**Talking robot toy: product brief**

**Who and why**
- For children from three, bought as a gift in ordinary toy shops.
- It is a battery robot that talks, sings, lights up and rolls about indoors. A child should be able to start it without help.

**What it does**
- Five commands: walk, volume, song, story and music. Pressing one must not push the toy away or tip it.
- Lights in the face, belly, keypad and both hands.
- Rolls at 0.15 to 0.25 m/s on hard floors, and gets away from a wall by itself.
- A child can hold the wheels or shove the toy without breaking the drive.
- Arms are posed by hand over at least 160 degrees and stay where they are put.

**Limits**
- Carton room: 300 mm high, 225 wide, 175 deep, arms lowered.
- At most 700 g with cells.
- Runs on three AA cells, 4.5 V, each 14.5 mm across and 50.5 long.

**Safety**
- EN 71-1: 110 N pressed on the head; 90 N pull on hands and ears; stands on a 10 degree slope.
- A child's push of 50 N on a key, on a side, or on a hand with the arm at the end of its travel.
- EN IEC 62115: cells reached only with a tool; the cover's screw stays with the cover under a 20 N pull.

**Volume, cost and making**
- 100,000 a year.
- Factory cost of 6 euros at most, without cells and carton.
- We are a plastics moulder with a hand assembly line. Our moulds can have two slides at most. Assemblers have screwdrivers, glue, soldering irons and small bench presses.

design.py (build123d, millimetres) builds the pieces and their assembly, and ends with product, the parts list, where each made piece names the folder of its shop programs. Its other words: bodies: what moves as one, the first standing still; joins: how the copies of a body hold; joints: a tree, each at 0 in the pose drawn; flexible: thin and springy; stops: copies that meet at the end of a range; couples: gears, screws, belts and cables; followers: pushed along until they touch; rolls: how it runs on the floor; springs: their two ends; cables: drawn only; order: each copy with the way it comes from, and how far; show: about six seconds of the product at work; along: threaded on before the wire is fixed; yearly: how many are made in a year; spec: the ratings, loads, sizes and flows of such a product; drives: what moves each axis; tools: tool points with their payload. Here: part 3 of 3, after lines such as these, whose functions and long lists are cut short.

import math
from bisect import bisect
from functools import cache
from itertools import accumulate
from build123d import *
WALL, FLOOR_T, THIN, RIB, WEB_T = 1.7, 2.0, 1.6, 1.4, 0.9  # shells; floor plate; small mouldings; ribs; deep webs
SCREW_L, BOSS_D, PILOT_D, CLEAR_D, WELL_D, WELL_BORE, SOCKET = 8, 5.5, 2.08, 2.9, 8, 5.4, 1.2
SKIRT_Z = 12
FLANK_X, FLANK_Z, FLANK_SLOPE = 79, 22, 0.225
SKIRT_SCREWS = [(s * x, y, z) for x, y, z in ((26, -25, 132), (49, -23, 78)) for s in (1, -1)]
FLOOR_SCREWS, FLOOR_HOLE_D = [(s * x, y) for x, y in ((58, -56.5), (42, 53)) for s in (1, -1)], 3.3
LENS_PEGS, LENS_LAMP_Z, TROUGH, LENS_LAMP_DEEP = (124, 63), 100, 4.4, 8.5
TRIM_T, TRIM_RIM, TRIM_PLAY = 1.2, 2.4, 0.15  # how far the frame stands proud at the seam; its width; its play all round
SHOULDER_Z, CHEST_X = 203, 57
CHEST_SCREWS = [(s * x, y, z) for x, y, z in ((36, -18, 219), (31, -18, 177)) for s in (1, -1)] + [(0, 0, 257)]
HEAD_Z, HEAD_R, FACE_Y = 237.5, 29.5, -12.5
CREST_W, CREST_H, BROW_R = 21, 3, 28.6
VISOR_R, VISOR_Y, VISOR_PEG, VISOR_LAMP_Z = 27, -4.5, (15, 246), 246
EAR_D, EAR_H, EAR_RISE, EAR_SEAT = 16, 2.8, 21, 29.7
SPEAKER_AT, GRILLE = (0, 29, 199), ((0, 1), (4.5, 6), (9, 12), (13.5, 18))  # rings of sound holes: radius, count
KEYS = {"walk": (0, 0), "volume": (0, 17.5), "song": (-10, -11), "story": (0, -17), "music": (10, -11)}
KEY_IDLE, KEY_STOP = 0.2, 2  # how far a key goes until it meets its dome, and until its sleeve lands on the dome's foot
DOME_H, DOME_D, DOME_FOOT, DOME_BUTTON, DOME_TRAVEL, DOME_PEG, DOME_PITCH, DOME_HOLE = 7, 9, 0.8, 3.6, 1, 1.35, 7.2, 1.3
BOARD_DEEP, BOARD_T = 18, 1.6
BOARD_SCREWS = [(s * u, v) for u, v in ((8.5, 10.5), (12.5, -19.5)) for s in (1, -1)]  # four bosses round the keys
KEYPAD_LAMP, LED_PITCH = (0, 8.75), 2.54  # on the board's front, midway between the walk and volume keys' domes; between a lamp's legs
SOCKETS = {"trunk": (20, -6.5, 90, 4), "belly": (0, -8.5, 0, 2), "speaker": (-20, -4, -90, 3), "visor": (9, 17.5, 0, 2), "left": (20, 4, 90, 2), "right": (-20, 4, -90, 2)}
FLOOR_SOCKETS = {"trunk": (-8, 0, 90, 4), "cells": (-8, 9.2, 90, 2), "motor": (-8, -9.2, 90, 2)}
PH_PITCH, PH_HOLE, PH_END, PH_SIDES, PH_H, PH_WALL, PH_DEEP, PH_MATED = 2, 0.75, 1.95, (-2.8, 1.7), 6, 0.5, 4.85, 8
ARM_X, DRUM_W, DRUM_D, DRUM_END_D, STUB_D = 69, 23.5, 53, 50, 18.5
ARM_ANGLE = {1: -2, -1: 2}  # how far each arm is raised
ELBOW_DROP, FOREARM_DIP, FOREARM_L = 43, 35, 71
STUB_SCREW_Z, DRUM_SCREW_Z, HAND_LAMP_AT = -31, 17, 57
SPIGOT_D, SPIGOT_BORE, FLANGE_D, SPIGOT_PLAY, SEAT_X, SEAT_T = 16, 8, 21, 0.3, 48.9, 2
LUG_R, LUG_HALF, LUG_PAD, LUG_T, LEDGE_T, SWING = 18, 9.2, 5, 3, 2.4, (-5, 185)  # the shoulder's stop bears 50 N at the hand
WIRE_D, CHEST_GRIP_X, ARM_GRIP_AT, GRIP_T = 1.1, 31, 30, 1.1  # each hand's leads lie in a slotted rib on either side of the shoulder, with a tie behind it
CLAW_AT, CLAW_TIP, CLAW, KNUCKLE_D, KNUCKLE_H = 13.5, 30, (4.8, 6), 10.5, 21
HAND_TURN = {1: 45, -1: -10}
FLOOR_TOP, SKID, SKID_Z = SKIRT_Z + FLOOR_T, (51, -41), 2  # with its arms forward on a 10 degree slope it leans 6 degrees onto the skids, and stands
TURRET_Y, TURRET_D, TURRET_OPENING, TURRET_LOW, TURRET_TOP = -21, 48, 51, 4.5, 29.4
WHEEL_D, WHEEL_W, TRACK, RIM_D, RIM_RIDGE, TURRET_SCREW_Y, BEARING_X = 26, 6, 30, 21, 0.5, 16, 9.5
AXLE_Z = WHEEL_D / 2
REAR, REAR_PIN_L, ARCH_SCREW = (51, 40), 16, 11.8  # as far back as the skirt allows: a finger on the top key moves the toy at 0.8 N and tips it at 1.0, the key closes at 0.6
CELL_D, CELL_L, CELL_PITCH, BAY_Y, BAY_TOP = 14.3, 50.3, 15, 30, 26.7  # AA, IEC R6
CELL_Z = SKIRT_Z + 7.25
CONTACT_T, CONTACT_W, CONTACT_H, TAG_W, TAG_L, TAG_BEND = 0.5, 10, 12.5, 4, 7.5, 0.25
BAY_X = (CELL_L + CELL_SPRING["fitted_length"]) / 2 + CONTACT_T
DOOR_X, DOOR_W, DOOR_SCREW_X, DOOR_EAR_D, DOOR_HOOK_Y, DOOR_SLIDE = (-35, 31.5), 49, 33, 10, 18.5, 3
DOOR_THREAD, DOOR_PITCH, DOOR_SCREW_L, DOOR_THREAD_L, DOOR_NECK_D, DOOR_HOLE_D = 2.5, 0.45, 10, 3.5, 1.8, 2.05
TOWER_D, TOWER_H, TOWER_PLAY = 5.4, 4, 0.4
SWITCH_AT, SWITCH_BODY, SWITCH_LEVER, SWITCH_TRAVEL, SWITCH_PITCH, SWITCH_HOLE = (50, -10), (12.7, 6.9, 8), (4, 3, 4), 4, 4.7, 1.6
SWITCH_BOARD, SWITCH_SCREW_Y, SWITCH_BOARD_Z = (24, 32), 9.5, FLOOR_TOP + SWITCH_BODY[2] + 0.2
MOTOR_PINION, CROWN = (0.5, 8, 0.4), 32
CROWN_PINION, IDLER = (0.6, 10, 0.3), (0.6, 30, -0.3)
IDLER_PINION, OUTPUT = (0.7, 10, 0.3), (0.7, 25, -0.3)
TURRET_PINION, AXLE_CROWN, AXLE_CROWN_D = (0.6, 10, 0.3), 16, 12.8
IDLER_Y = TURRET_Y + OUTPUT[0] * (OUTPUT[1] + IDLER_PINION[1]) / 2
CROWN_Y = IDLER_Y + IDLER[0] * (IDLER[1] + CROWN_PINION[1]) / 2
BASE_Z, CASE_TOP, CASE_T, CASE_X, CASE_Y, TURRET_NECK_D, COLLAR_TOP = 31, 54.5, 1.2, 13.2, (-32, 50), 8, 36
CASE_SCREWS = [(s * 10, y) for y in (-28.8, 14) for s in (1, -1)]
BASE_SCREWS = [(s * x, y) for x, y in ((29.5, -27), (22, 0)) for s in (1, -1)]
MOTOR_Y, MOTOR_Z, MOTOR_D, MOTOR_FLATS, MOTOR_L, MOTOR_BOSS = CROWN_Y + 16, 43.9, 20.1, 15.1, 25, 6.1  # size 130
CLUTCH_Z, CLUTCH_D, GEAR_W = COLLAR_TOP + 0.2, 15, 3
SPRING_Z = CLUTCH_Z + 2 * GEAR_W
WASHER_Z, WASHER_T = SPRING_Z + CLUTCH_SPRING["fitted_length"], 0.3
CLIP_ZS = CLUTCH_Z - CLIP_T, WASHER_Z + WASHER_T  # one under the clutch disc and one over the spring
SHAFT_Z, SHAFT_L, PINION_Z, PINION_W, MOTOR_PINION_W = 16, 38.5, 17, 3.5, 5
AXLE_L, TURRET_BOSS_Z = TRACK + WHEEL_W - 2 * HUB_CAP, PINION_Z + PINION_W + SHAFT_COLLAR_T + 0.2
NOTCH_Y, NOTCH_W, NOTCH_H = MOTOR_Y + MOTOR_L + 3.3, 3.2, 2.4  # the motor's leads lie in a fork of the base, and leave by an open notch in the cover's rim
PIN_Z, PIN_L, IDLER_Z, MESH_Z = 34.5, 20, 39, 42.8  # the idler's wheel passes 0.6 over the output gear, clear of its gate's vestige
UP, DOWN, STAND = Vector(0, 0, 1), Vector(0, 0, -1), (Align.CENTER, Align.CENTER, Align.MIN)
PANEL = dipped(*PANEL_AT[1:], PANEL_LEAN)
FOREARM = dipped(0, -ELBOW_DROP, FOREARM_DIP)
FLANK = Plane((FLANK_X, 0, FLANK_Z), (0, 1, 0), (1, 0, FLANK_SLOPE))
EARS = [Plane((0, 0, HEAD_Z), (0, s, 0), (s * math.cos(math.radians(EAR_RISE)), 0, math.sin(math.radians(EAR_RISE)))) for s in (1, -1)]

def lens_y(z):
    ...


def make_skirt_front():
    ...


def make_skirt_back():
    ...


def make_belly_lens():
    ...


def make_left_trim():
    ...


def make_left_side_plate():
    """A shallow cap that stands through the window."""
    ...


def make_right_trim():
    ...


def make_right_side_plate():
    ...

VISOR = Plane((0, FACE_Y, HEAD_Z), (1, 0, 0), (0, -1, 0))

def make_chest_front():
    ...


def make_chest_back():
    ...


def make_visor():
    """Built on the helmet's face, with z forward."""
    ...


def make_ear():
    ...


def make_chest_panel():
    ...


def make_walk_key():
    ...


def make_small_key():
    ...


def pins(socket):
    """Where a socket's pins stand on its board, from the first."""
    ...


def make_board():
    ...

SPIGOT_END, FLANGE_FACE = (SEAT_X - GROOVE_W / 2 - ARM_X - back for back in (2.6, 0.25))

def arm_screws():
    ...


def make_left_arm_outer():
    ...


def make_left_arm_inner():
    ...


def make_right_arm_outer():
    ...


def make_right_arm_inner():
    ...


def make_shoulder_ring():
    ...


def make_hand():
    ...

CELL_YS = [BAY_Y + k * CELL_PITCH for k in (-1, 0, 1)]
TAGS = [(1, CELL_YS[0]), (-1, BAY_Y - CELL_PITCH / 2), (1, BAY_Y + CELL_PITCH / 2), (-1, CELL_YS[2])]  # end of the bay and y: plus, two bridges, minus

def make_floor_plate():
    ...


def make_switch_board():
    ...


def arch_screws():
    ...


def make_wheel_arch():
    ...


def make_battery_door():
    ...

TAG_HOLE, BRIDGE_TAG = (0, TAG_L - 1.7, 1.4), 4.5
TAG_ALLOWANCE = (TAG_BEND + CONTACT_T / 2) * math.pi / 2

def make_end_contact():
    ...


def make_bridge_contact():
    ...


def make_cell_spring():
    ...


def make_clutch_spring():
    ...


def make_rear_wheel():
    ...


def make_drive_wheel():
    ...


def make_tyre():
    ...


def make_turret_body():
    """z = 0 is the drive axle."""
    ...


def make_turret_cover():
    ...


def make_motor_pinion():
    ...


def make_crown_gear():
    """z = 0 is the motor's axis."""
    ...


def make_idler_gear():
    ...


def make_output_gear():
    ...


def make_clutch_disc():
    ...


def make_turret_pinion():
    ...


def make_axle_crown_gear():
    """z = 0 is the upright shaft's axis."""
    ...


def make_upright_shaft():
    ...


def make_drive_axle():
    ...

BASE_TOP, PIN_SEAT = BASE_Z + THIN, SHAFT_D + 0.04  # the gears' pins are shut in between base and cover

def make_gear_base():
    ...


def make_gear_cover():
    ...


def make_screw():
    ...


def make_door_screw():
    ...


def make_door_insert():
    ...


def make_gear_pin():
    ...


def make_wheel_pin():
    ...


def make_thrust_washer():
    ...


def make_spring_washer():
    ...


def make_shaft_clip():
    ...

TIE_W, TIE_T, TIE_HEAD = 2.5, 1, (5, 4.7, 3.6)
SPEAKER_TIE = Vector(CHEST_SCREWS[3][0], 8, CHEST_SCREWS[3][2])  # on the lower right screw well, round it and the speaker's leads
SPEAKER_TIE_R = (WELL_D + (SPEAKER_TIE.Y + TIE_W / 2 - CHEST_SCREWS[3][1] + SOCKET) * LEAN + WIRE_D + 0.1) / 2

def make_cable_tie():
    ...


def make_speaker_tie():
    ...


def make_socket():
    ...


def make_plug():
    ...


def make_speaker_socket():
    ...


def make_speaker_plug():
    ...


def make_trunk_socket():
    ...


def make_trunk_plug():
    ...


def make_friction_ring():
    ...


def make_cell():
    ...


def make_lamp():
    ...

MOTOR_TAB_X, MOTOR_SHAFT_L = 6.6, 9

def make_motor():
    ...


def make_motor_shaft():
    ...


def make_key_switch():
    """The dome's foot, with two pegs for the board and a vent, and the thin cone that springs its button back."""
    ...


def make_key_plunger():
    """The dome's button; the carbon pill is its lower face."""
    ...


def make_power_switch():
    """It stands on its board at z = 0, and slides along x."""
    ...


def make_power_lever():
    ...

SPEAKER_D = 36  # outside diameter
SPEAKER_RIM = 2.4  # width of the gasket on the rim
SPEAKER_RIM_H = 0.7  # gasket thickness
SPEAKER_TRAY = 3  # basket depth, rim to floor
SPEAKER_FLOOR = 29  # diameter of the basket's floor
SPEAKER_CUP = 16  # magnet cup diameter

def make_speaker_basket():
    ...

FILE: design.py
def make_speaker_cone():
    a, g, c = SPEAKER_D / 2 - SPEAKER_RIM, -SPEAKER_RIM_H, SPEAKER_CUP * 0.36
    roll, low = 0.07 * SPEAKER_D, -SPEAKER_TRAY + 0.6
    with BuildPart() as cone:
        with BuildSketch(Plane.XZ):  # rim, roll, cone and dome: one curve drawn twice, 0.25 mm apart
            with BuildLine():
                for up in (0, 0.25):
                    Line((a - 0.02, g + up), (a - 0.8, g + up))
                    ThreePointArc((a - 0.8, g + up), (a - 0.8 - roll / 2, g + up + 0.1 * roll), (a - 0.8 - roll, g + up))
                    Line((a - 0.8 - roll, g + up), (c, low + up))
                    ThreePointArc((c, low + up), (c / 2, low + up + 0.19 * c), (0, low + up + 0.25 * c))
                Line((a - 0.02, g), (a - 0.02, g + 0.25))
                Line((0, low + 0.25 * c), (0, low + 0.25 * c + 0.25))
            make_face()
        revolve(axis=Axis.Z)
    return cone.part


def make_speaker_gasket():
    with BuildPart() as gasket:
        Cylinder(SPEAKER_D / 2, SPEAKER_RIM_H, align=(Align.CENTER, Align.CENTER, Align.MAX))
        Cylinder(SPEAKER_D / 2 - SPEAKER_RIM, SPEAKER_RIM_H, align=(Align.CENTER, Align.CENTER, Align.MAX), mode=Mode.SUBTRACT)
    return gasket.part


def make_speaker_terminals():
    wide = (SPEAKER_FLOOR - SPEAKER_CUP) / 2 - 0.6
    with BuildPart() as terminals:
        with Locations((0, -(SPEAKER_FLOOR + SPEAKER_CUP) / 4, -SPEAKER_TRAY - 0.5)):
            Box(SPEAKER_CUP * 0.38, wide, 0.6, align=(Align.CENTER, Align.CENTER, Align.MAX))
        with Locations((-SPEAKER_CUP * 0.1, -(SPEAKER_FLOOR + SPEAKER_CUP) / 4, -SPEAKER_TRAY - 1.1), (SPEAKER_CUP * 0.1, -(SPEAKER_FLOOR + SPEAKER_CUP) / 4, -SPEAKER_TRAY - 1.1)):
            Cylinder(min(wide, SPEAKER_CUP * 0.2) * 0.4, 0.2, align=(Align.CENTER, Align.CENTER, Align.MAX))  # solder
    return terminals.part


# ================================================================ where things sit
def frame(origin, z_dir, x_dir=None):
    return Plane(origin=origin, x_dir=x_dir, z_dir=z_dir).location


def shoulder(s):
    return Pos(s * ARM_X, 0, SHOULDER_Z) * Rot(-ARM_ANGLE[s], 0, 0)


def in_arm(s, point):
    return (shoulder(s) * Pos(s * point[0], point[1], point[2])).position


def side_plane(s):
    return frame((s * FLANK_X, 0, FLANK_Z), (s, 0, FLANK_SLOPE), (0, s, 0))


def on_board(u, v, behind=0.0):
    return PANEL.from_local_coords((u, v, -BOARD_DEEP - BOARD_T - behind))


def screwed(at, way, through):
    """A screw whose head lies along way from a joint, beyond what it clamps."""
    return frame(Vector(at) + Vector(way) * through, way)


def contact_place(s, y):
    return frame((s * BAY_X, y, BAY_TOP), (-s, 0, 0), (0, -s, 0))


def on_back(socket):
    x, y, turn, _ = socket
    return frame(on_board(x, y), -PANEL.z_dir, PANEL.x_dir) * Rot(0, 0, -turn)


def on_switch_board(socket):
    x, y, turn, _ = socket
    return Pos(SWITCH_BOARD_TOP + Vector(x, y)) * Rot(0, 0, turn)


SWITCH_BOARD_TOP = Vector(*SWITCH_AT, SWITCH_BOARD_Z + BOARD_T)
SWITCH = frame((*SWITCH_AT, SWITCH_BOARD_Z), DOWN, (0, 1, 0))
TRUNK_PLACES = [on_back(SOCKETS["trunk"]), on_switch_board(FLOOR_SOCKETS["trunk"])]
SOCKET_PLACES = [on_back(SOCKETS[name]) for name in ("belly", "visor", "left", "right")] + [on_switch_board(FLOOR_SOCKETS[name]) for name in ("cells", "motor")]
GRIP_DEEP, TIE_OFF = WIRE_D + 0.15, (GRIP_T + TIE_HEAD[1]) / 2 + 0.15  # the leads' middle in their slot; from the rib to its tie
DOOR_SCREW = Vector(DOOR_SCREW_X, BAY_Y, SKIRT_Z)
CELL_WAYS = (1, -1, 1)  # where each cell's plus points
CELL_END = BAY_X - CONTACT_T
LENS_LAMP = Vector(0, lens_y(LENS_LAMP_Z) + LENS_LAMP_DEEP + 1, LENS_LAMP_Z)
VISOR_LAMP = Vector(0, FACE_Y + WALL + 1, VISOR_LAMP_Z)
HAND_LAMP = FOREARM.offset(HAND_LAMP_AT - 1.05)
TURRET = Pos(0, TURRET_Y, AXLE_Z)
MOTOR = frame((0, MOTOR_Y, MOTOR_Z), (0, -1, 0), (1, 0, 0))
SPEAKER = frame(SPEAKER_AT, (0, 1, 0), (-1, 0, 0))
SIDES = {1: "Left", -1: "Right"}

if __name__ == "__main__":
    tapping, lamp, small_key, hand, ring, ear = make_screw(), make_lamp(), make_small_key(), make_hand(), make_shoulder_ring(), make_ear()
    key_switch, plunger, o_ring, cell, cell_spring = make_key_switch(), make_key_plunger(), make_friction_ring(), make_cell(), make_cell_spring()
    end_contact, bridge_contact, gear_pin, wheel_pin = make_end_contact(), make_bridge_contact(), make_gear_pin(), make_wheel_pin()
    drive_wheel, tyre, rear_wheel, wheel_arch = make_drive_wheel(), make_tyre(), make_rear_wheel(), make_wheel_arch()
    header, housing, trunk_header, trunk_housing, tie, clip = make_socket(), make_plug(), make_trunk_socket(), make_trunk_plug(), make_cable_tie(), make_shaft_clip()
    assembly = Compound(children=[
        Pos() * make_skirt_front(),  # Skirt front-1
        Pos() * make_skirt_back(),  # Skirt back-1
        Pos() * make_belly_lens(),  # Belly lens-1
        side_plane(1) * make_left_trim(),  # Left trim-1
        side_plane(-1) * make_right_trim(),  # Right trim-1
        side_plane(1) * make_left_side_plate(),  # Left side plate-1
        side_plane(-1) * make_right_side_plate(),  # Right side plate-1
        *[screwed(at, (0, 1, 0), THIN) * tapping for at in SKIRT_SCREWS],  # Skirt screw
        Pos() * make_chest_front(),  # Chest front-1
        Pos() * make_chest_back(),  # Chest back-1
        VISOR.location * make_visor(),  # Visor-1
        *[plane.location * ear for plane in (e.offset(EAR_SEAT + 0.08) for e in EARS)],  # Ear
        PANEL.location * make_chest_panel(),  # Chest panel-1
        PANEL.location * make_walk_key(),  # Walk key-1
        *[PANEL.location * Pos(*at) * small_key for at in list(KEYS.values())[1:]],  # Small key
        PANEL.location * Pos(0, 0, -BOARD_DEEP - BOARD_T) * make_board(),  # Board-1

        *[PANEL.location * Pos(*at, -BOARD_DEEP) * key_switch for at in KEYS.values()],  # Key switch
        *[PANEL.location * Pos(*at, -BOARD_DEEP) * plunger for at in KEYS.values()],  # Key plunger
        *[screwed(on_board(*at), -PANEL.z_dir, 0) * tapping for at in BOARD_SCREWS],  # Board screw
        *[place * header for place in SOCKET_PLACES],  # Socket
        *[place * housing for place in SOCKET_PLACES],  # Plug
        on_back(SOCKETS["speaker"]) * make_speaker_socket(),  # Speaker socket-1
        on_back(SOCKETS["speaker"]) * make_speaker_plug(),  # Speaker plug-1
        *[place * trunk_header for place in TRUNK_PLACES],  # Trunk socket
        *[place * trunk_housing for place in TRUNK_PLACES],  # Trunk plug
        *[frame((s * (CHEST_GRIP_X - TIE_OFF), -GRIP_DEEP, SHOULDER_Z), (0, 1, 0), UP) * tie for s in SIDES],  # Cable tie
        *[shoulder(s) * frame(FOREARM.from_local_coords((s * GRIP_DEEP, 0, ARM_GRIP_AT + TIE_OFF)), (-s, 0, 0), FOREARM.y_dir) * tie for s in SIDES],  # Cable tie
        Pos(SPEAKER_TIE + Vector(WIRE_D / 2 + 0.05, 0, 0)) * Rot(0, 180, 0) * make_speaker_tie(),  # Speaker tie-1
        SPEAKER * make_speaker_basket(),  # Speaker basket-1
        SPEAKER * make_speaker_cone(),  # Speaker cone-1
        SPEAKER * make_speaker_gasket(),  # Speaker gasket-1
        SPEAKER * make_speaker_terminals(),  # Speaker terminals-1
        *[screwed(at, (0, 1, 0), THIN) * tapping for at in CHEST_SCREWS],  # Chest screw
        *[frame(at, (0, -1, 0), (1, 0, 0)) * lamp for at in (VISOR_LAMP, LENS_LAMP)],  # Lamp
        *[place * lamp for place in [shoulder(s) * HAND_LAMP.location for s in SIDES] + [PANEL.location * Pos(*KEYPAD_LAMP, -BOARD_DEEP)]],  # Lamp
        shoulder(1) * make_left_arm_outer(),  # Left arm outer-1
        shoulder(1) * make_left_arm_inner(),  # Left arm inner-1
        shoulder(-1) * make_right_arm_outer(),  # Right arm outer-1
        shoulder(-1) * make_right_arm_inner(),  # Right arm inner-1
        *[shoulder(s) * frame((s * (DRUM_W / 2 - 0.4), 0, 0), (s, 0, 0), (0, 0, 1)) * ring for s in SIDES],  # Shoulder ring
        *[shoulder(s) * FOREARM.offset(FOREARM_L).location * Rot(0, 0, HAND_TURN[s]) * hand for s in SIDES],  # Hand
        *[frame((s * SEAT_X, 0, SHOULDER_Z), (1, 0, 0)) * o_ring for s in SIDES],  # Friction ring
        *[shoulder(s) * screwed(at, (-s, 0, 0), THIN) * tapping for s in SIDES for at in arm_screws()],  # Arm screw
        Pos() * make_floor_plate(),  # Floor plate-1
        *[screwed((x, y, SKIRT_Z), DOWN, 0) * tapping for x, y in FLOOR_SCREWS],  # Floor screw
        Pos(0, BAY_Y, SKIRT_Z) * make_battery_door(),  # Battery door-1
        screwed(DOOR_SCREW, DOWN, THIN) * make_door_screw(),  # Door screw-1
        screwed(DOOR_SCREW, DOWN, -TOWER_H) * make_door_insert(),  # Door insert-1
        *[contact_place(*TAGS[k]) * end_contact for k in (0, 3)],  # End contact
        *[contact_place(*TAGS[k]) * bridge_contact for k in (1, 2)],  # Bridge contact
        *[frame((-s * CELL_END, y, CELL_Z), (s, 0, 0)) * cell_spring for s, y in zip(CELL_WAYS, CELL_YS)],  # Cell spring
        *[frame((s * (CELL_END - CELL_L), y, CELL_Z), (s, 0, 0)) * cell for s, y in zip(CELL_WAYS, CELL_YS)],  # Cell
        Pos(*SWITCH_AT, SWITCH_BOARD_Z) * make_switch_board(),  # Switch board-1
        SWITCH * make_power_switch(),  # Power switch-1
        SWITCH * make_power_lever(),  # Power lever-1
        *[screwed(SWITCH_BOARD_TOP + Vector(0, s * SWITCH_SCREW_Y), UP, 0) * tapping for s in SIDES],  # Switch screw
        *[frame((s * REAR[0], REAR[1], AXLE_Z), (1, 0, 0)) * rear_wheel for s in SIDES],  # Rear wheel
        *[frame((s * REAR[0] - REAR_PIN_L / 2, REAR[1], AXLE_Z), (1, 0, 0)) * wheel_pin for s in SIDES],  # Wheel pin
        *[Pos(s * REAR[0], REAR[1], FLOOR_TOP) * wheel_arch for s in SIDES],  # Wheel arch
        *[screwed((x, y, SKIRT_Z), DOWN, 0) * tapping for x, y in arch_screws()],  # Arch screw
        Pos() * make_gear_base(),  # Gear base-1
        Pos() * make_gear_cover(),  # Gear cover-1
        *[screwed((x, y, CASE_TOP), UP, CASE_T) * tapping for x, y in CASE_SCREWS],  # Case screw
        *[screwed((x, y, BASE_Z), UP, THIN) * tapping for x, y in BASE_SCREWS],  # Base screw
        MOTOR * make_motor(),  # Motor-1
        MOTOR * make_motor_shaft(),  # Motor shaft-1
        MOTOR * Pos(0, 0, MOTOR_SHAFT_L - MOTOR_PINION_W) * make_motor_pinion(),  # Motor pinion-1
        *[Pos(0, y, PIN_Z) * gear_pin for y in (IDLER_Y, CROWN_Y)],  # Gear pin
        Pos(0, CROWN_Y, MOTOR_Z) * Rot(0, 0, 90) * make_crown_gear(),  # Crown gear-1
        Pos(0, IDLER_Y, IDLER_Z) * Rot(0, 0, 90) * make_idler_gear(),  # Idler gear-1
        Pos(0, TURRET_Y, CLUTCH_Z + GEAR_W) * Rot(0, 0, 90) * make_output_gear(),  # Output gear-1
        Pos(0, TURRET_Y, CLUTCH_Z) * make_clutch_disc(),  # Clutch disc-1
        Pos(0, TURRET_Y, SPRING_Z) * make_clutch_spring(),  # Clutch spring-1
        Pos(0, TURRET_Y, WASHER_Z) * make_spring_washer(),  # Spring washer-1
        *[Pos(0, TURRET_Y, z) * clip for z in CLIP_ZS],  # Shaft clip
        Pos(0, TURRET_Y, SHAFT_Z) * make_upright_shaft(),  # Upright shaft-1
        Pos(0, TURRET_Y, PINION_Z + PINION_W) * Rot(180, 0, 0) * make_turret_pinion(),  # Turret pinion-1
        Pos(0, TURRET_Y, TURRET_TOP) * make_thrust_washer(),  # Thrust washer-1
        TURRET * make_turret_body(),  # Turret body-1
        TURRET * make_turret_cover(),  # Turret cover-1
        *[TURRET * screwed((0, s * TURRET_SCREW_Y, -SOCKET), DOWN, THIN) * tapping for s in SIDES],  # Turret screw
        TURRET * frame((-AXLE_L / 2, 0, 0), (1, 0, 0)) * make_drive_axle(),  # Drive axle-1
        TURRET * frame((0, 0, 0), (-1, 0, 0), UP) * make_axle_crown_gear(),  # Axle crown gear-1
        *[TURRET * frame((s * TRACK / 2, 0, 0), (s, 0, 0)) * drive_wheel for s in SIDES],  # Drive wheel
        *[TURRET * frame((s * TRACK / 2, 0, 0), (s, 0, 0)) * tyre for s in SIDES],  # Tyre
    ])


# ================================================================ wiring
def wire(colour, *points):
    """A lead through points of (place, direction) or (place, direction, body)."""
    return {"d": WIRE_D, "finish": f"{colour} plastic", "through": [[p[2] if len(p) > 2 else "frame", list(Vector(p[0])), list(Vector(p[1]).normalized())] for p in points]}


def from_board(name, k):
    """Where a lead leaves its plug on the main board; the first pole is plus."""
    pin = pins(SOCKETS[name])[k]
    return on_board(pin.X, pin.Y, PH_MATED), -PANEL.z_dir


def to_floor(name, k):
    """Where a lead enters its plug on the switch board."""
    return SWITCH_BOARD_TOP + pins(FLOOR_SOCKETS[name])[k] + UP * PH_MATED, DOWN


def trunk(k):
    """Down through the waist, with a loop that lets the floor unit come out far enough to be unplugged."""
    y = (k - 1.5) * 1.3
    way = [((17, y - 5, 177), DOWN), ((12, y, 145), DOWN), ((-8, y, 106), (-1, 0, -1.2)), ((-31, y, 80), DOWN), ((-16, y, 69), (1, 0, 0)), ((22, y - 6, 90), (1, 0, 0))]
    return [from_board("trunk", k), *way, (to_floor("trunk", k)[0] + UP * 22, DOWN), to_floor("trunk", k)]


def to_hand(s, k):
    body, o = f"{SIDES[s].lower()} arm", (k - 0.5) * (WIRE_D + 0.05)
    way = lambda *v: in_arm(s, v) - in_arm(s, (0, 0, 0))
    return [
        from_board(SIDES[s].lower(), k),
        *[((s * (CHEST_GRIP_X + along), o - GRIP_DEEP, SHOULDER_Z), (s, 0, 0)) for along in (-5, 1)],
        ((s * 39, 2.5 + o, SHOULDER_Z), (s, 0, 0)),
        ((s * (ARM_X + SPIGOT_END + 1), o, SHOULDER_Z), (s, 0, 0)),
        (in_arm(s, (-8, o, 0)), way(1, 0, 0), body),
        *[(in_arm(s, (GRIP_DEEP + o, -5.6, z)), way(0, 0, -1), body) for z in (-20, -36)],
        *[(in_arm(s, tuple(FOREARM.from_local_coords((GRIP_DEEP + o, 0, ARM_GRIP_AT + along)))), way(*FOREARM.z_dir), body) for along in (-1, 5)],
        (in_arm(s, tuple(HAND_LAMP.from_local_coords((2 * o, 0, -4)))), way(*FOREARM.z_dir), body),
    ]


def from_motor(s):
    """Down from a tab, along the gear base and out through its fork. The plug never has to pass the cover."""
    y, low = NOTCH_Y - s * (WIRE_D / 2 + 0.02), BASE_TOP + WIRE_D / 2 + 0.1
    return [((s * MOTOR_TAB_X, MOTOR_Y + MOTOR_L + 2.6, MOTOR_Z - 1), DOWN), ((s * MOTOR_TAB_X + 6, y, low), (1, 0, 0)), ((CASE_X + 3.5, y, low), (1, 0, 0)),
            ((24 - s, y - 4, 42), (0.3, -1, 1)), ((25 - s, 22, 52), (0, -1, 0.2)), ((32 - s, -12, 54), (0.5, -1, -0.6))]


def to_speaker(s):
    """170 long, with a loop behind the board: the chest's back can be held 100 off while the plug goes in or out. A tie on a screw well takes the pull off the speaker's pads."""
    o, (x, y, z) = s * 0.6, SPEAKER_TIE
    pad = Vector(SPEAKER_AT) + Vector(s * SPEAKER_CUP / 10, -SPEAKER_TRAY - 1.3, -(SPEAKER_FLOOR + SPEAKER_CUP) / 4)
    loop = [((-17, 4 + o, 208 - o), (0.6, 0.3, 1)), ((-3, 9 + o, 220 - o), (1, 0.1, 0)), ((12 - o, 10 + o, 206), DOWN), ((1, 4 + o, 193 + o), (-1, -0.5, -0.3))]
    tied_on = [((x + SPEAKER_TIE_R, y + along, z + o), (0, 1, 0)) for along in (-2, 2)]
    return [*loop, ((-17, -4 + o, 183 + o), (-1, 0, -0.7)), *tied_on, ((-12, 15 - 1.5 * o, 181), (1, 0.2, 0.5)), (pad, (0.3, 1, 0.2))]


def from_tag(s, y):
    return (s * (BAY_X + TAG_BEND + TAG_HOLE[1] - THIN - TAG_ALLOWANCE), y, BAY_TOP + THIN + TAG_BEND + CONTACT_T), UP


POLES = [(0, -1, "red"), (1, 1, "black")]  # pole, the side on which it lies, colour
# One rail: 4.5 V from three AA cells, 0.35 A at work and 0.8 A with the motor stalled. On the switch board it passes a 1.1 A resettable fuse, the power switch,
# which is the stop, and a transistor against reversed cells. The trunk takes it up to the main board, and brings the motor's pair down.
# Motor (0.13 A rolling, 0.2 to 0.45 A for the second in which the turret swings, 0.51 A with the clutch slipping, 0.56 A locked): Q1 and diode D1, trunk poles 3 and 4,
# then 100 nF and a resettable fuse on the switch board, which holds 0.2 A and is sure to trip at 0.42.
# Speaker (0.1 A on average): Q3, socket J4, poles 1 and 3. Five lamps (15 mA each): Q2 and one resistor each, sockets J3, J5, J6, J7, and D3 behind the chest panel.
# The five keys are the chip's inputs.
CABLES = [
    wire("red", from_tag(*TAGS[0]), ((37, 7, 41), (1, -1.6, 0)), to_floor("cells", 0)),
    wire("black", from_tag(*TAGS[3]), ((-12, 36, 60), (1, -0.4, 0)), ((24, 16, 60), (1, -0.8, -0.2)), to_floor("cells", 1)),
    *[wire(colour, *trunk(k)) for k, colour in enumerate(("red", "black", "orange", "blue"))],
    *[wire(colour, *from_motor(s), to_floor("motor", k)) for k, s, colour in POLES],
    *[wire(colour, from_board("belly", k), ((s, -4, 174), DOWN), ((s - 3, -13, 125), DOWN), (LENS_LAMP + Vector(s * 1.2, 4, 0), (0, -1, 0))) for k, s, colour in POLES],
    *[wire("white", from_board("speaker", 2 * k), *to_speaker(s)) for k, s, _ in POLES],
    *[wire(colour, from_board("visor", k), ((3 + s * 1.2, 6 + s, 232), UP), (VISOR_LAMP + Vector(s * 1.2, 4, 0), (0, -1, 0))) for k, s, colour in POLES],
    *[wire(colour, *to_hand(s, k)) for s in SIDES for k, _, colour in POLES],
]


# ================================================================ product
def made(name, material, finish, **more):
    return {name: {"folder": name.lower().replace(" ", "_"), "material": material, "finish": finish, **more}}


def copies(name, first, last=None):
    return [f"{name}-{k}" for k in (range(first, last + 1) if last else range(1, first + 1))]


def put(what, way=None, travel=20):
    return {"put": [what] if isinstance(what, str) else what, **({"from": list(Vector(way)), "travel": travel} if way is not None else {})}


def tied(copy):
    return {"put": [copy], "in_place": "tied"}


def slide(name, at, axis, travel):
    return {"name": name, "type": "slide", "on": "frame", "moves": name, "at": list(at), "axis": list(axis), "range": [0, travel]}


def hinge(name, on, at, axis, **more):
    return {"name": name, "type": "hinge", "on": on, "moves": name, "at": list(at), "axis": list(axis), **more}


def arm_group(s):
    k, side, out = (1 if s > 0 else 2), SIDES[s], Vector(s, 0, 0)
    return {"group": f"{side} arm", "steps": [
        put(f"{side} arm outer-1"), put(f"Shoulder ring-{k}", out), put(f"Lamp-{k + 2}", -out, 30), tied(f"Cable tie-{k + 2}"), put(f"Hand-{k}", -out, 40), put(f"{side} arm inner-1", -out, 40),
        put(copies("Arm screw", 4 * k - 3, 4 * k), -out, 40), put(f"Friction ring-{k}", -out, 10)]}


WHITE, RED, GREY, BLACK, NATURAL = "#f1f3ea plastic", "#a50d16 translucent plastic", "grey plastic", "black plastic", "white plastic"
POM, STEEL = "acetal (POM)", "cold-heading steel C10C"
MOTOR_NAME, DOME_NAME, SLIDE_NAME = "small brushed DC motor 130, 6 V, 12500 rpm", "conductive silicone dome key switch 9 x 7, carbon pill, travel 1, 0.6 N", "slide switch SPDT, 12.7 x 6.9, 4 mm travel, lever 4"
SPEAKER_NAME = "small loudspeaker 36 x 5.5, 8 ohm, 0.5 W"
KEY_COPIES = dict(zip(KEYS, ["Walk key-1", *copies("Small key", 4)]))
FORWARD, BEHIND, LEFT = Vector(0, -1, 0), Vector(0, 1, 0), Vector(1, 0, 0)
KEY_STROKE, CLAW_POINT = KEY_IDLE + DOME_TRAVEL, FOREARM.from_local_coords((0, 0, FOREARM_L + CLAW_TIP))
SWIVEL, LAST_MESH = (0, TURRET_Y, AXLE_Z), AXLE_CROWN / TURRET_PINION[1]

product = {
    "name": "Talking toy robot",
    "yearly": 100000,
    "pieces": {
        **{k: v for name in ("Skirt front", "Skirt back", "Chest front", "Chest back", "Left arm outer", "Left arm inner", "Right arm outer", "Right arm inner", "Left side plate", "Right side plate", "Floor plate", "Battery door", "Wheel arch") for k, v in made(name, "ABS", WHITE).items()},
        # The red pieces are tinted and see-through, so that the lamps shine through: SAN, and PC where claws and trims take knocks and bosses take screws
        **{k: v for name in ("Visor", "Ear", "Walk key", "Small key", "Belly lens", "Shoulder ring") for k, v in made(name, "SAN", RED).items()},
        **{k: v for name in ("Hand", "Left trim", "Right trim", "Chest panel") for k, v in made(name, "PC", RED).items()},
        **{k: v for name in ("Turret body", "Turret cover") for k, v in made(name, "PA6", GREY).items()},
        **made("Gear base", POM, BLACK), **made("Gear cover", "PA6", BLACK),
        **{k: v for name in ("Idler gear", "Clutch disc", "Axle crown gear") for k, v in made(name, "PA6", NATURAL).items()},
        **{k: v for name in ("Crown gear", "Output gear") for k, v in made(name, POM, NATURAL).items()},
        **made("Motor pinion", "brass C360", "brass"), **made("Turret pinion", "brass C360", "brass"),
        **made("Drive wheel", "PP", BLACK), **made("Rear wheel", "PP", BLACK), **made("Tyre", "TPE", "black rubber"),
        **made("Upright shaft", STEEL, "nickel"), **made("Drive axle", STEEL, "nickel"),
        **made("End contact", "steel DC01", "nickel", set=True), **made("Bridge contact", "steel DC01", "nickel", set=True),
        **made("Cell spring", "spring steel", "nickel"), **made("Clutch spring", "spring steel", "steel"),
        **made("Board", "FR4", "green"), **made("Switch board", "FR4", "green"),
        **{f"{name} screw": {"bought": "TAPPING 2.6x8"} for name in ("Skirt", "Chest", "Board", "Arm", "Floor", "Switch", "Arch", "Case", "Base", "Turret")},
        "Door screw": {"bought": "captive pan head screw M2.5 x 10, cross recess, waisted shank, thread 3.5 long", "material": "steel", "finish": "zinc steel", "grams": 0.5,
                       "threads": [{"male": True, "d": DOOR_THREAD, "pitch": DOOR_PITCH, "from": [0, 0, DOOR_THREAD_L - DOOR_SCREW_L], "to": [0, 0, -DOOR_SCREW_L]}]},
        "Door insert": {"bought": "INSERT M2.5x4"},
        "Spring washer": {"bought": "ISO7089 M2"},
        "Shaft clip": {"bought": "DIN6799 1.5"},
        **{name: {"bought": "cable tie 2.5 x 100, nylon, 80 N", "material": "pa66", "finish": "natural white nylon", "grams": grams, "flexible": True} for name, grams in (("Cable tie", 0.1), ("Speaker tie", 0.2))},  # with their tails cut off
        "Socket": {"bought": "JST B2B-PH-K board socket, 2 poles, 2 A", "material": "pa66", "finish": NATURAL, "grams": 0.1},
        "Plug": {"bought": "JST PHR-2 crimp plug, 2 poles, 2 A", "material": "pa66", "finish": NATURAL, "grams": 0.1},
        "Speaker socket": {"bought": "JST B3B-PH-K board socket, 3 poles, 2 A", "material": "pa66", "finish": NATURAL, "grams": 0.15},
        "Speaker plug": {"bought": "JST PHR-3 crimp plug, 3 poles, 2 A", "material": "pa66", "finish": NATURAL, "grams": 0.15},
        "Trunk socket": {"bought": "JST B4B-PH-K board socket, 4 poles, 2 A", "material": "pa66", "finish": NATURAL, "grams": 0.2},
        "Trunk plug": {"bought": "JST PHR-4 crimp plug, 4 poles, 2 A", "material": "pa66", "finish": NATURAL, "grams": 0.2},
        "Gear pin": {"bought": "ISO2338 2x20"},
        "Wheel pin": {"bought": "ISO2338 2x16"},
        "Thrust washer": {"bought": "ISO7089 M8"},
        "Friction ring": {"bought": "ORING 13x2"},
        "Cell": {"bought": "CELL AA"},
        "Lamp": {"bought": "LED 5"},
        "Motor": {"bought": MOTOR_NAME, "material": "steel", "finish": "zinc steel", "grams": 16.6},
        "Motor shaft": {"bought": MOTOR_NAME, "material": "steel", "finish": "steel", "grams": 0.27},
        "Key switch": {"bought": DOME_NAME, "material": "silicone", "finish": "grey rubber", "grams": 0.06},
        "Key plunger": {"bought": DOME_NAME, "material": "silicone", "finish": "grey rubber", "grams": 0.07},
        "Power switch": {"bought": SLIDE_NAME, "material": "zinc steel", "finish": "zinc steel", "grams": 1.54},
        "Power lever": {"bought": SLIDE_NAME, "material": "pom", "finish": BLACK, "grams": 0.3},
        "Speaker basket": {"bought": SPEAKER_NAME, "material": "zinc steel", "finish": "zinc steel", "grams": 8.5},
        "Speaker cone": {"bought": SPEAKER_NAME, "material": "paper or polyester film", "finish": "black", "grams": 0.26, "flexible": True},
        "Speaker gasket": {"bought": SPEAKER_NAME, "material": "grey board", "finish": "grey", "grams": 0.15},
        "Speaker terminals": {"bought": SPEAKER_NAME, "material": "epoxy board with solder pads", "finish": "green", "grams": 0.057},
    },
    "bodies": {
        "frame": ["Skirt front-1"],
        **{f"{side.lower()} arm": [f"{side} arm outer-1", f"{side} arm inner-1", f"Shoulder ring-{k}", f"Hand-{k}", f"Friction ring-{k}", f"Lamp-{k + 2}", f"Cable tie-{k + 2}", *copies("Arm screw", 4 * k - 3, 4 * k)] for k, side in enumerate(SIDES.values(), 1)},
        "turret": ["Turret body-1", "Turret cover-1", *copies("Turret screw", 2), "Thrust washer-1"],
        "drive axle": ["Drive axle-1", "Axle crown gear-1", *copies("Drive wheel", 2), *copies("Tyre", 2)],
        "upright shaft": ["Upright shaft-1", "Turret pinion-1", "Clutch disc-1", "Clutch spring-1", "Spring washer-1", *copies("Shaft clip", 2)],
        "output gear": ["Output gear-1"],
        "idler gear": ["Idler gear-1"],
        "crown gear": ["Crown gear-1"],
        "motor shaft": ["Motor shaft-1", "Motor pinion-1"],
        "left rear wheel": ["Rear wheel-1"],
        "right rear wheel": ["Rear wheel-2"],
        **{f"{name} key": [copy] for name, copy in KEY_COPIES.items()},
        **{f"{name} button": [f"Key plunger-{k}"] for k, name in enumerate(KEYS, 1)},
        "power lever": ["Power lever-1"],
    },
    "joins": [
        ["Belly lens-1", "Skirt front-1", "glue"], ["Visor-1", "Chest front-1", "glue"], ["Speaker gasket-1", "Chest back-1", "glue"], ["Speaker tie-1", "Chest back-1", "tie"],
        *[[f"{side} {part}-1", "Skirt front-1", "glue"] for side in SIDES.values() for part in ("side plate", "trim")],
        *[[f"{side} trim-1", f"{side} side plate-1", "glue"] for side in SIDES.values()],
        ["Shoulder ring-1", "Left arm outer-1", "glue"], ["Shoulder ring-2", "Right arm outer-1", "glue"],
        *[[f"Lamp-{k}", seat, "glue"] for k, seat in enumerate(("Chest front-1", "Skirt front-1", "Left arm outer-1", "Right arm outer-1"), 1)],
        *[[part, "Board-1", "solder"] for part in (*copies("Socket", 4), "Speaker socket-1", "Trunk socket-1", "Lamp-5")],
        *[[dome, "Board-1", "press"] for dome in copies("Key switch", 5)],  # by its two pegs
        *[[part, "Switch board-1", "solder"] for part in ("Power switch-1", *copies("Socket", 5, 6), "Trunk socket-2")],
        *[[a, b, "press"] for a, b in zip([*copies("Plug", 6), "Speaker plug-1", *copies("Trunk plug", 2)], [*copies("Socket", 6), "Speaker socket-1", *copies("Trunk socket", 2)])],
        *[[plate, "Floor plate-1", "stake"] for plate in copies("End contact", 2) + copies("Bridge contact", 2)],
        ["Door insert-1", "Floor plate-1", "press"],  # it is melted in
        *[[spring, plate, "solder"] for spring, plate in zip(copies("Cell spring", 3), ("Bridge contact-1", "Bridge contact-2", "End contact-2"))],
        ["Motor pinion-1", "Motor shaft-1", "glue"],  # retaining compound
        *[[name, "Upright shaft-1", "press"] for name in ("Turret pinion-1", "Clutch disc-1")],
        *[[name, "Drive axle-1", "press"] for name in ("Axle crown gear-1", *copies("Drive wheel", 2))],
        *[[f"Tyre-{k}", f"Drive wheel-{k}", "press"] for k in (1, 2)],  # stretched over the rim's ridge
    ],
    "joints": [
        *[{**hinge(f"{side.lower()} shoulder", "frame", (s * SEAT_X, 0, SHOULDER_Z), -LEFT, range=[a - ARM_ANGLE[s] for a in SWING], holds_by=[f"Friction ring-{k}", "Chest front-1"]), "moves": f"{side.lower()} arm"} for k, (s, side) in enumerate(SIDES.items(), 1)],
        # Bump and go is a differential. The output gear turns the upright shaft through the slip clutch. While the wheels roll, the turret falls back on the
        # shaft by just as much and so stands still; when a wall holds the toy, one wheel skids and the shaft carries the turret round until they point away.
        hinge("output gear", "frame", (0, TURRET_Y, SPRING_Z), UP),
        {**hinge("slip clutch", "output gear", (0, TURRET_Y, SPRING_Z), UP, holds_by=["Clutch disc-1", "Output gear-1"]), "moves": "upright shaft"},
        hinge("turret", "upright shaft", SWIVEL, UP),
        hinge("drive axle", "turret", SWIVEL, LEFT),
        hinge("idler gear", "frame", (0, IDLER_Y, MESH_Z), UP),
        hinge("crown gear", "frame", (0, CROWN_Y, MOTOR_Z), UP),
        hinge("motor shaft", "frame", (0, MOTOR_Y, MOTOR_Z), FORWARD),
        *[hinge(f"{side.lower()} rear wheel", "frame", (s * REAR[0], REAR[1], AXLE_Z), LEFT) for s, side in SIDES.items()],
        # A hard press squeezes the dome's button 0.8 further, until the key's sleeve lands on its foot; the range ends where the contact closes
        *[slide(f"{name} key", PANEL.from_local_coords((*at, 0)), -PANEL.z_dir, KEY_STROKE) for name, at in KEYS.items()],
        *[slide(f"{name} button", PANEL.from_local_coords((*at, DOME_H - BOARD_DEEP)), -PANEL.z_dir, DOME_TRAVEL) for name, at in KEYS.items()],
        slide("power lever", (*SWITCH_AT, FLOOR_TOP), BEHIND, SWITCH_TRAVEL),
    ],
    "followers": [{"joint": f"{name} button", "between": [f"Key plunger-{k}", copy], "toward": -1} for k, (name, copy) in enumerate(KEY_COPIES.items(), 1)],
    "stops": [
        *[{"joint": f"{side.lower()} shoulder", "at": a - ARM_ANGLE[s], "between": [f"{side} arm inner-1", half]} for s, side in SIDES.items() for a, half in zip(SWING, ("Chest front-1", "Chest back-1"))],
        *[stop for k, (name, copy) in enumerate(KEY_COPIES.items(), 1) for stop in ({"joint": f"{name} key", "at": 0, "between": [copy, "Chest panel-1"]}, {"joint": f"{name} key", "at": KEY_STROKE, "between": [copy, f"Key plunger-{k}"]})],
        *[{"joint": "power lever", "at": at, "between": ["Power lever-1", "Power switch-1"]} for at in (0, SWITCH_TRAVEL)],
    ],
    "couples": [
        {"follows": "turret", "drive": "drive axle", "ratio": -LAST_MESH, "between": ["Turret pinion-1", "Axle crown gear-1"]},
        {"follows": "idler gear", "drive": "output gear", "ratio": -OUTPUT[1] / IDLER_PINION[1], "between": ["Idler gear-1", "Output gear-1"]},
        {"follows": "crown gear", "drive": "idler gear", "ratio": -IDLER[1] / CROWN_PINION[1], "between": ["Crown gear-1", "Idler gear-1"]},
        {"follows": "motor shaft", "drive": "crown gear", "ratio": CROWN / MOTOR_PINION[1], "between": ["Motor pinion-1", "Crown gear-1"]},
    ],
    # The motor (6 ohm, 4 mN m/A, 0.1 A idle) gives its rated 0.7 mN m as 0.016 N m at the output gear, through 30:1 at 76%. Rolling asks 0.003 N m there and swinging
    # the turret at a wall 0.011 to 0.032; the clutch, which runs dry like the output gear's teeth, slips at 0.038. Behind cells, fuses and Q1 the motor would stall only at 0.042, and at 0.030 on cells
    # that are down to 1.2 V. Rolling on 4.5 V it turns at 7,500 rpm, and through 48:1 the wheels make 0.21 m/s.
    "drives": [{"joint": "output gear", "by": ["Motor-1", "Motor shaft-1"], "rated": 0.016, "peak": 0.038, "speed": 1500}],
    "tools": [{"on": f"Hand-{k}", "at": list(in_arm(s, tuple(CLAW_POINT))), "payload_kg": 0} for k, s in enumerate(SIDES, 1)],  # the claws are fixed and carry nothing
    "rolls": {"along": list(FORWARD), "wheels": [["drive axle", "Tyre-1"], ["drive axle", "Tyre-2"], ["left rear wheel", "Rear wheel-1"], ["right rear wheel", "Rear wheel-2"]], "driven_by": "drive axle"},
    "springs": [
        {"copy": "Clutch spring-1", "from": ["output gear", [0, TURRET_Y, SPRING_Z]], "to": ["upright shaft", [0, TURRET_Y, WASHER_Z]]},
        *[{"copy": f"Cell spring-{k}", "from": ["frame", [-s * CELL_END, y, CELL_Z]], "to": ["frame", [s * (CELL_END - CELL_L), y, CELL_Z]]} for k, (s, y) in enumerate(zip(CELL_WAYS, CELL_YS), 1)],
    ],
    "cables": CABLES,
    "order": [
        {"group": "axle", "steps": [put("Drive axle-1"), put("Axle crown gear-1", -LEFT), put("Drive wheel-1", LEFT), put("Drive wheel-2", -LEFT), put("Tyre-1", LEFT), put("Tyre-2", -LEFT)]},
        {"group": "shaft", "steps": [put("Upright shaft-1"), put("Turret pinion-1", DOWN)]},
        {"group": "turret", "steps": [put("Turret body-1"), put("@shaft", DOWN, 60), put("Shaft clip-1", -LEFT, 6), put("@axle", DOWN, 30), put("Turret cover-1", DOWN), put(copies("Turret screw", 2), DOWN), put("Thrust washer-1", UP, 30)]},
        {"group": "motor", "steps": [put(["Motor-1", "Motor shaft-1"]), put("Motor pinion-1", FORWARD)]},

        {"group": "gearbox", "steps": [
            put("Gear base-1"), put(copies("Gear pin", 2), UP, 25), put("@turret", DOWN, 30), put("Clutch disc-1", UP, 25), put("Output gear-1", UP, 25), put("Idler gear-1", UP, 25), put("Clutch spring-1", UP),
            put("Spring washer-1", UP), put("Shaft clip-2", -LEFT, 6), put("@motor", UP, 25), put("Crown gear-1", UP), put("Gear cover-1", UP, 30), put(copies("Case screw", 4), UP)]},
        *[{"group": name, "steps": [put(plate), put(f"Cell spring-{k}", LEFT * CELL_WAYS[k - 1], 10)]} for k, (name, plate) in enumerate((("first bridge", "Bridge contact-1"), ("second bridge", "Bridge contact-2"), ("minus end", "End contact-2")), 1)],
        *[{"group": f"{side} wheel", "steps": [put(f"Rear wheel-{k}"), put(f"Wheel pin-{k}", LEFT)]} for k, side in enumerate(SIDES.values(), 1)],
        {"group": "switch board", "steps": [put("Switch board-1"), put(["Power switch-1", "Power lever-1"], DOWN), put([*copies("Socket", 5, 6), "Trunk socket-2"], UP)]},
        {"group": "floor", "steps": [
            put("Floor plate-1"), put("Door insert-1", DOWN), *[put(name, DOWN, 25) for name in ("End contact-1", "@first bridge", "@second bridge", "@minus end")], put("@switch board", UP), put(copies("Switch screw", 2), UP),
            put("@Left wheel", UP, 30), put("@Right wheel", UP, 30), put(copies("Wheel arch", 2), UP), put(copies("Arch screw", 4), DOWN), put("@gearbox", UP, 40), put(copies("Base screw", 4), UP, 30),
            put([*copies("Plug", 5, 6), "Trunk plug-2"], UP)]},
        *[arm_group(s) for s in SIDES],
        {"group": "board", "steps": [put("Board-1"), put("Lamp-5", PANEL.z_dir), *[put([f"Key switch-{k}", f"Key plunger-{k}"], PANEL.z_dir) for k in range(1, 6)], put([*copies("Socket", 4), "Speaker socket-1", "Trunk socket-1"], -PANEL.z_dir)]},
        {"group": "panel", "steps": [put("Chest panel-1"), put(list(KEY_COPIES.values()), -PANEL.z_dir, 30)]},
        {"group": "back", "steps": [put("Chest back-1"), put([f"Speaker {part}-1" for part in ("basket", "cone", "gasket", "terminals")], FORWARD, 50), tied("Speaker tie-1")]},
        {"group": "chest", "steps": [
            put("Chest front-1"), put("Visor-1", FORWARD, 30), put("Lamp-1", BEHIND), put("@panel", PANEL.z_dir, 30), put("@board", -PANEL.z_dir, 45), put(copies("Board screw", len(BOARD_SCREWS)), -PANEL.z_dir, 45),
            put(copies("Ear", 2), BEHIND), put("@Left arm", BEHIND, 80), put("@Right arm", BEHIND, 80), *map(tied, copies("Cable tie", 2))]},
        # The two backs go on last, so that board, speaker, lamps and arms can be unplugged and changed with the front standing.
        put("Skirt front-1"), put("Belly lens-1", FORWARD), put("Lamp-2", BEHIND, 50),
        *[step for s, side in SIDES.items() for step in (put(f"{side} side plate-1", BEHIND, 45), put(f"{side} trim-1", (s, 0, FLANK_SLOPE), 6))],
        {"put": ["@chest"], "path": [[0, 16, 0], [0, 0, 40]]}, put([*copies("Plug", 4), "Speaker plug-1", "Trunk plug-1"], -PANEL.z_dir, 45), put("@back", BEHIND, 40), put(copies("Chest screw", 5), BEHIND, 60),
        put("Skirt back-1", BEHIND, 75), put(copies("Skirt screw", 4), BEHIND, 95),
        put("@floor", DOWN, 50), put(copies("Floor screw", 4), DOWN), put(copies("Cell", 3), DOWN),
        {"put": ["Battery door-1"], "path": [[DOOR_SLIDE, 0, 0], [0, 0, -15]]}, put("Door screw-1", DOWN),
    ],
    "show": [
        {"move": {"power lever": SWITCH_TRAVEL}, "seconds": 0.2},
        {"move": {"walk key": KEY_STROKE}, "seconds": 0.3},
        {"move": {"walk key": 0}, "light": True, "seconds": 0.3},
        {"move": {"left shoulder": 100, "right shoulder": 45}, "seconds": 1.2},
        {"move": {"drive axle": 900, "output gear": 900 * LAST_MESH}, "seconds": 1.6, "steady": True},
        {"move": {"output gear": 900 * LAST_MESH + 360, "left shoulder": 30, "right shoulder": 110}, "seconds": 1.2},
        {"move": {"drive axle": 1350, "output gear": 1350 * LAST_MESH + 360, "left shoulder": 0, "right shoulder": 0}, "seconds": 1.4},
    ],
    "spec": {
        "size": [None, None, 270], "grams": 480, "volts": 4.5,
        "loads": [  # a toy's trials by EN 71-1, pressed with 110 N and pulled with 90 N; and a child's push on the keys, on a side plate and on each arm at its stops
            {"on": "Chest back-1", "newtons": 110, "way": list(DOWN), "at": [0, 2, HEAD_Z + HEAD_R + CREST_H]},
            *[{"on": f"Hand-{k}", "newtons": 90, "way": list(FOREARM.z_dir), "at": list(in_arm(s, tuple(CLAW_POINT)))} for k, s in enumerate(SIDES, 1)],
            {"on": "Ear-1", "newtons": 90, "way": list(EARS[0].z_dir)},
            *[{"joint": f"{name} key", "newtons": 50} for name in ("walk", "volume", "story")],
            {"on": "Left side plate-1", "newtons": 50, "way": list(-FLANK.z_dir), "at": list(FLANK.from_local_coords((2, 32, TRIM_T - 0.1)))},
            *[{"joint": f"{side.lower()} shoulder", "newtons": 50} for side in SIDES.values()],
        ],
    },
}
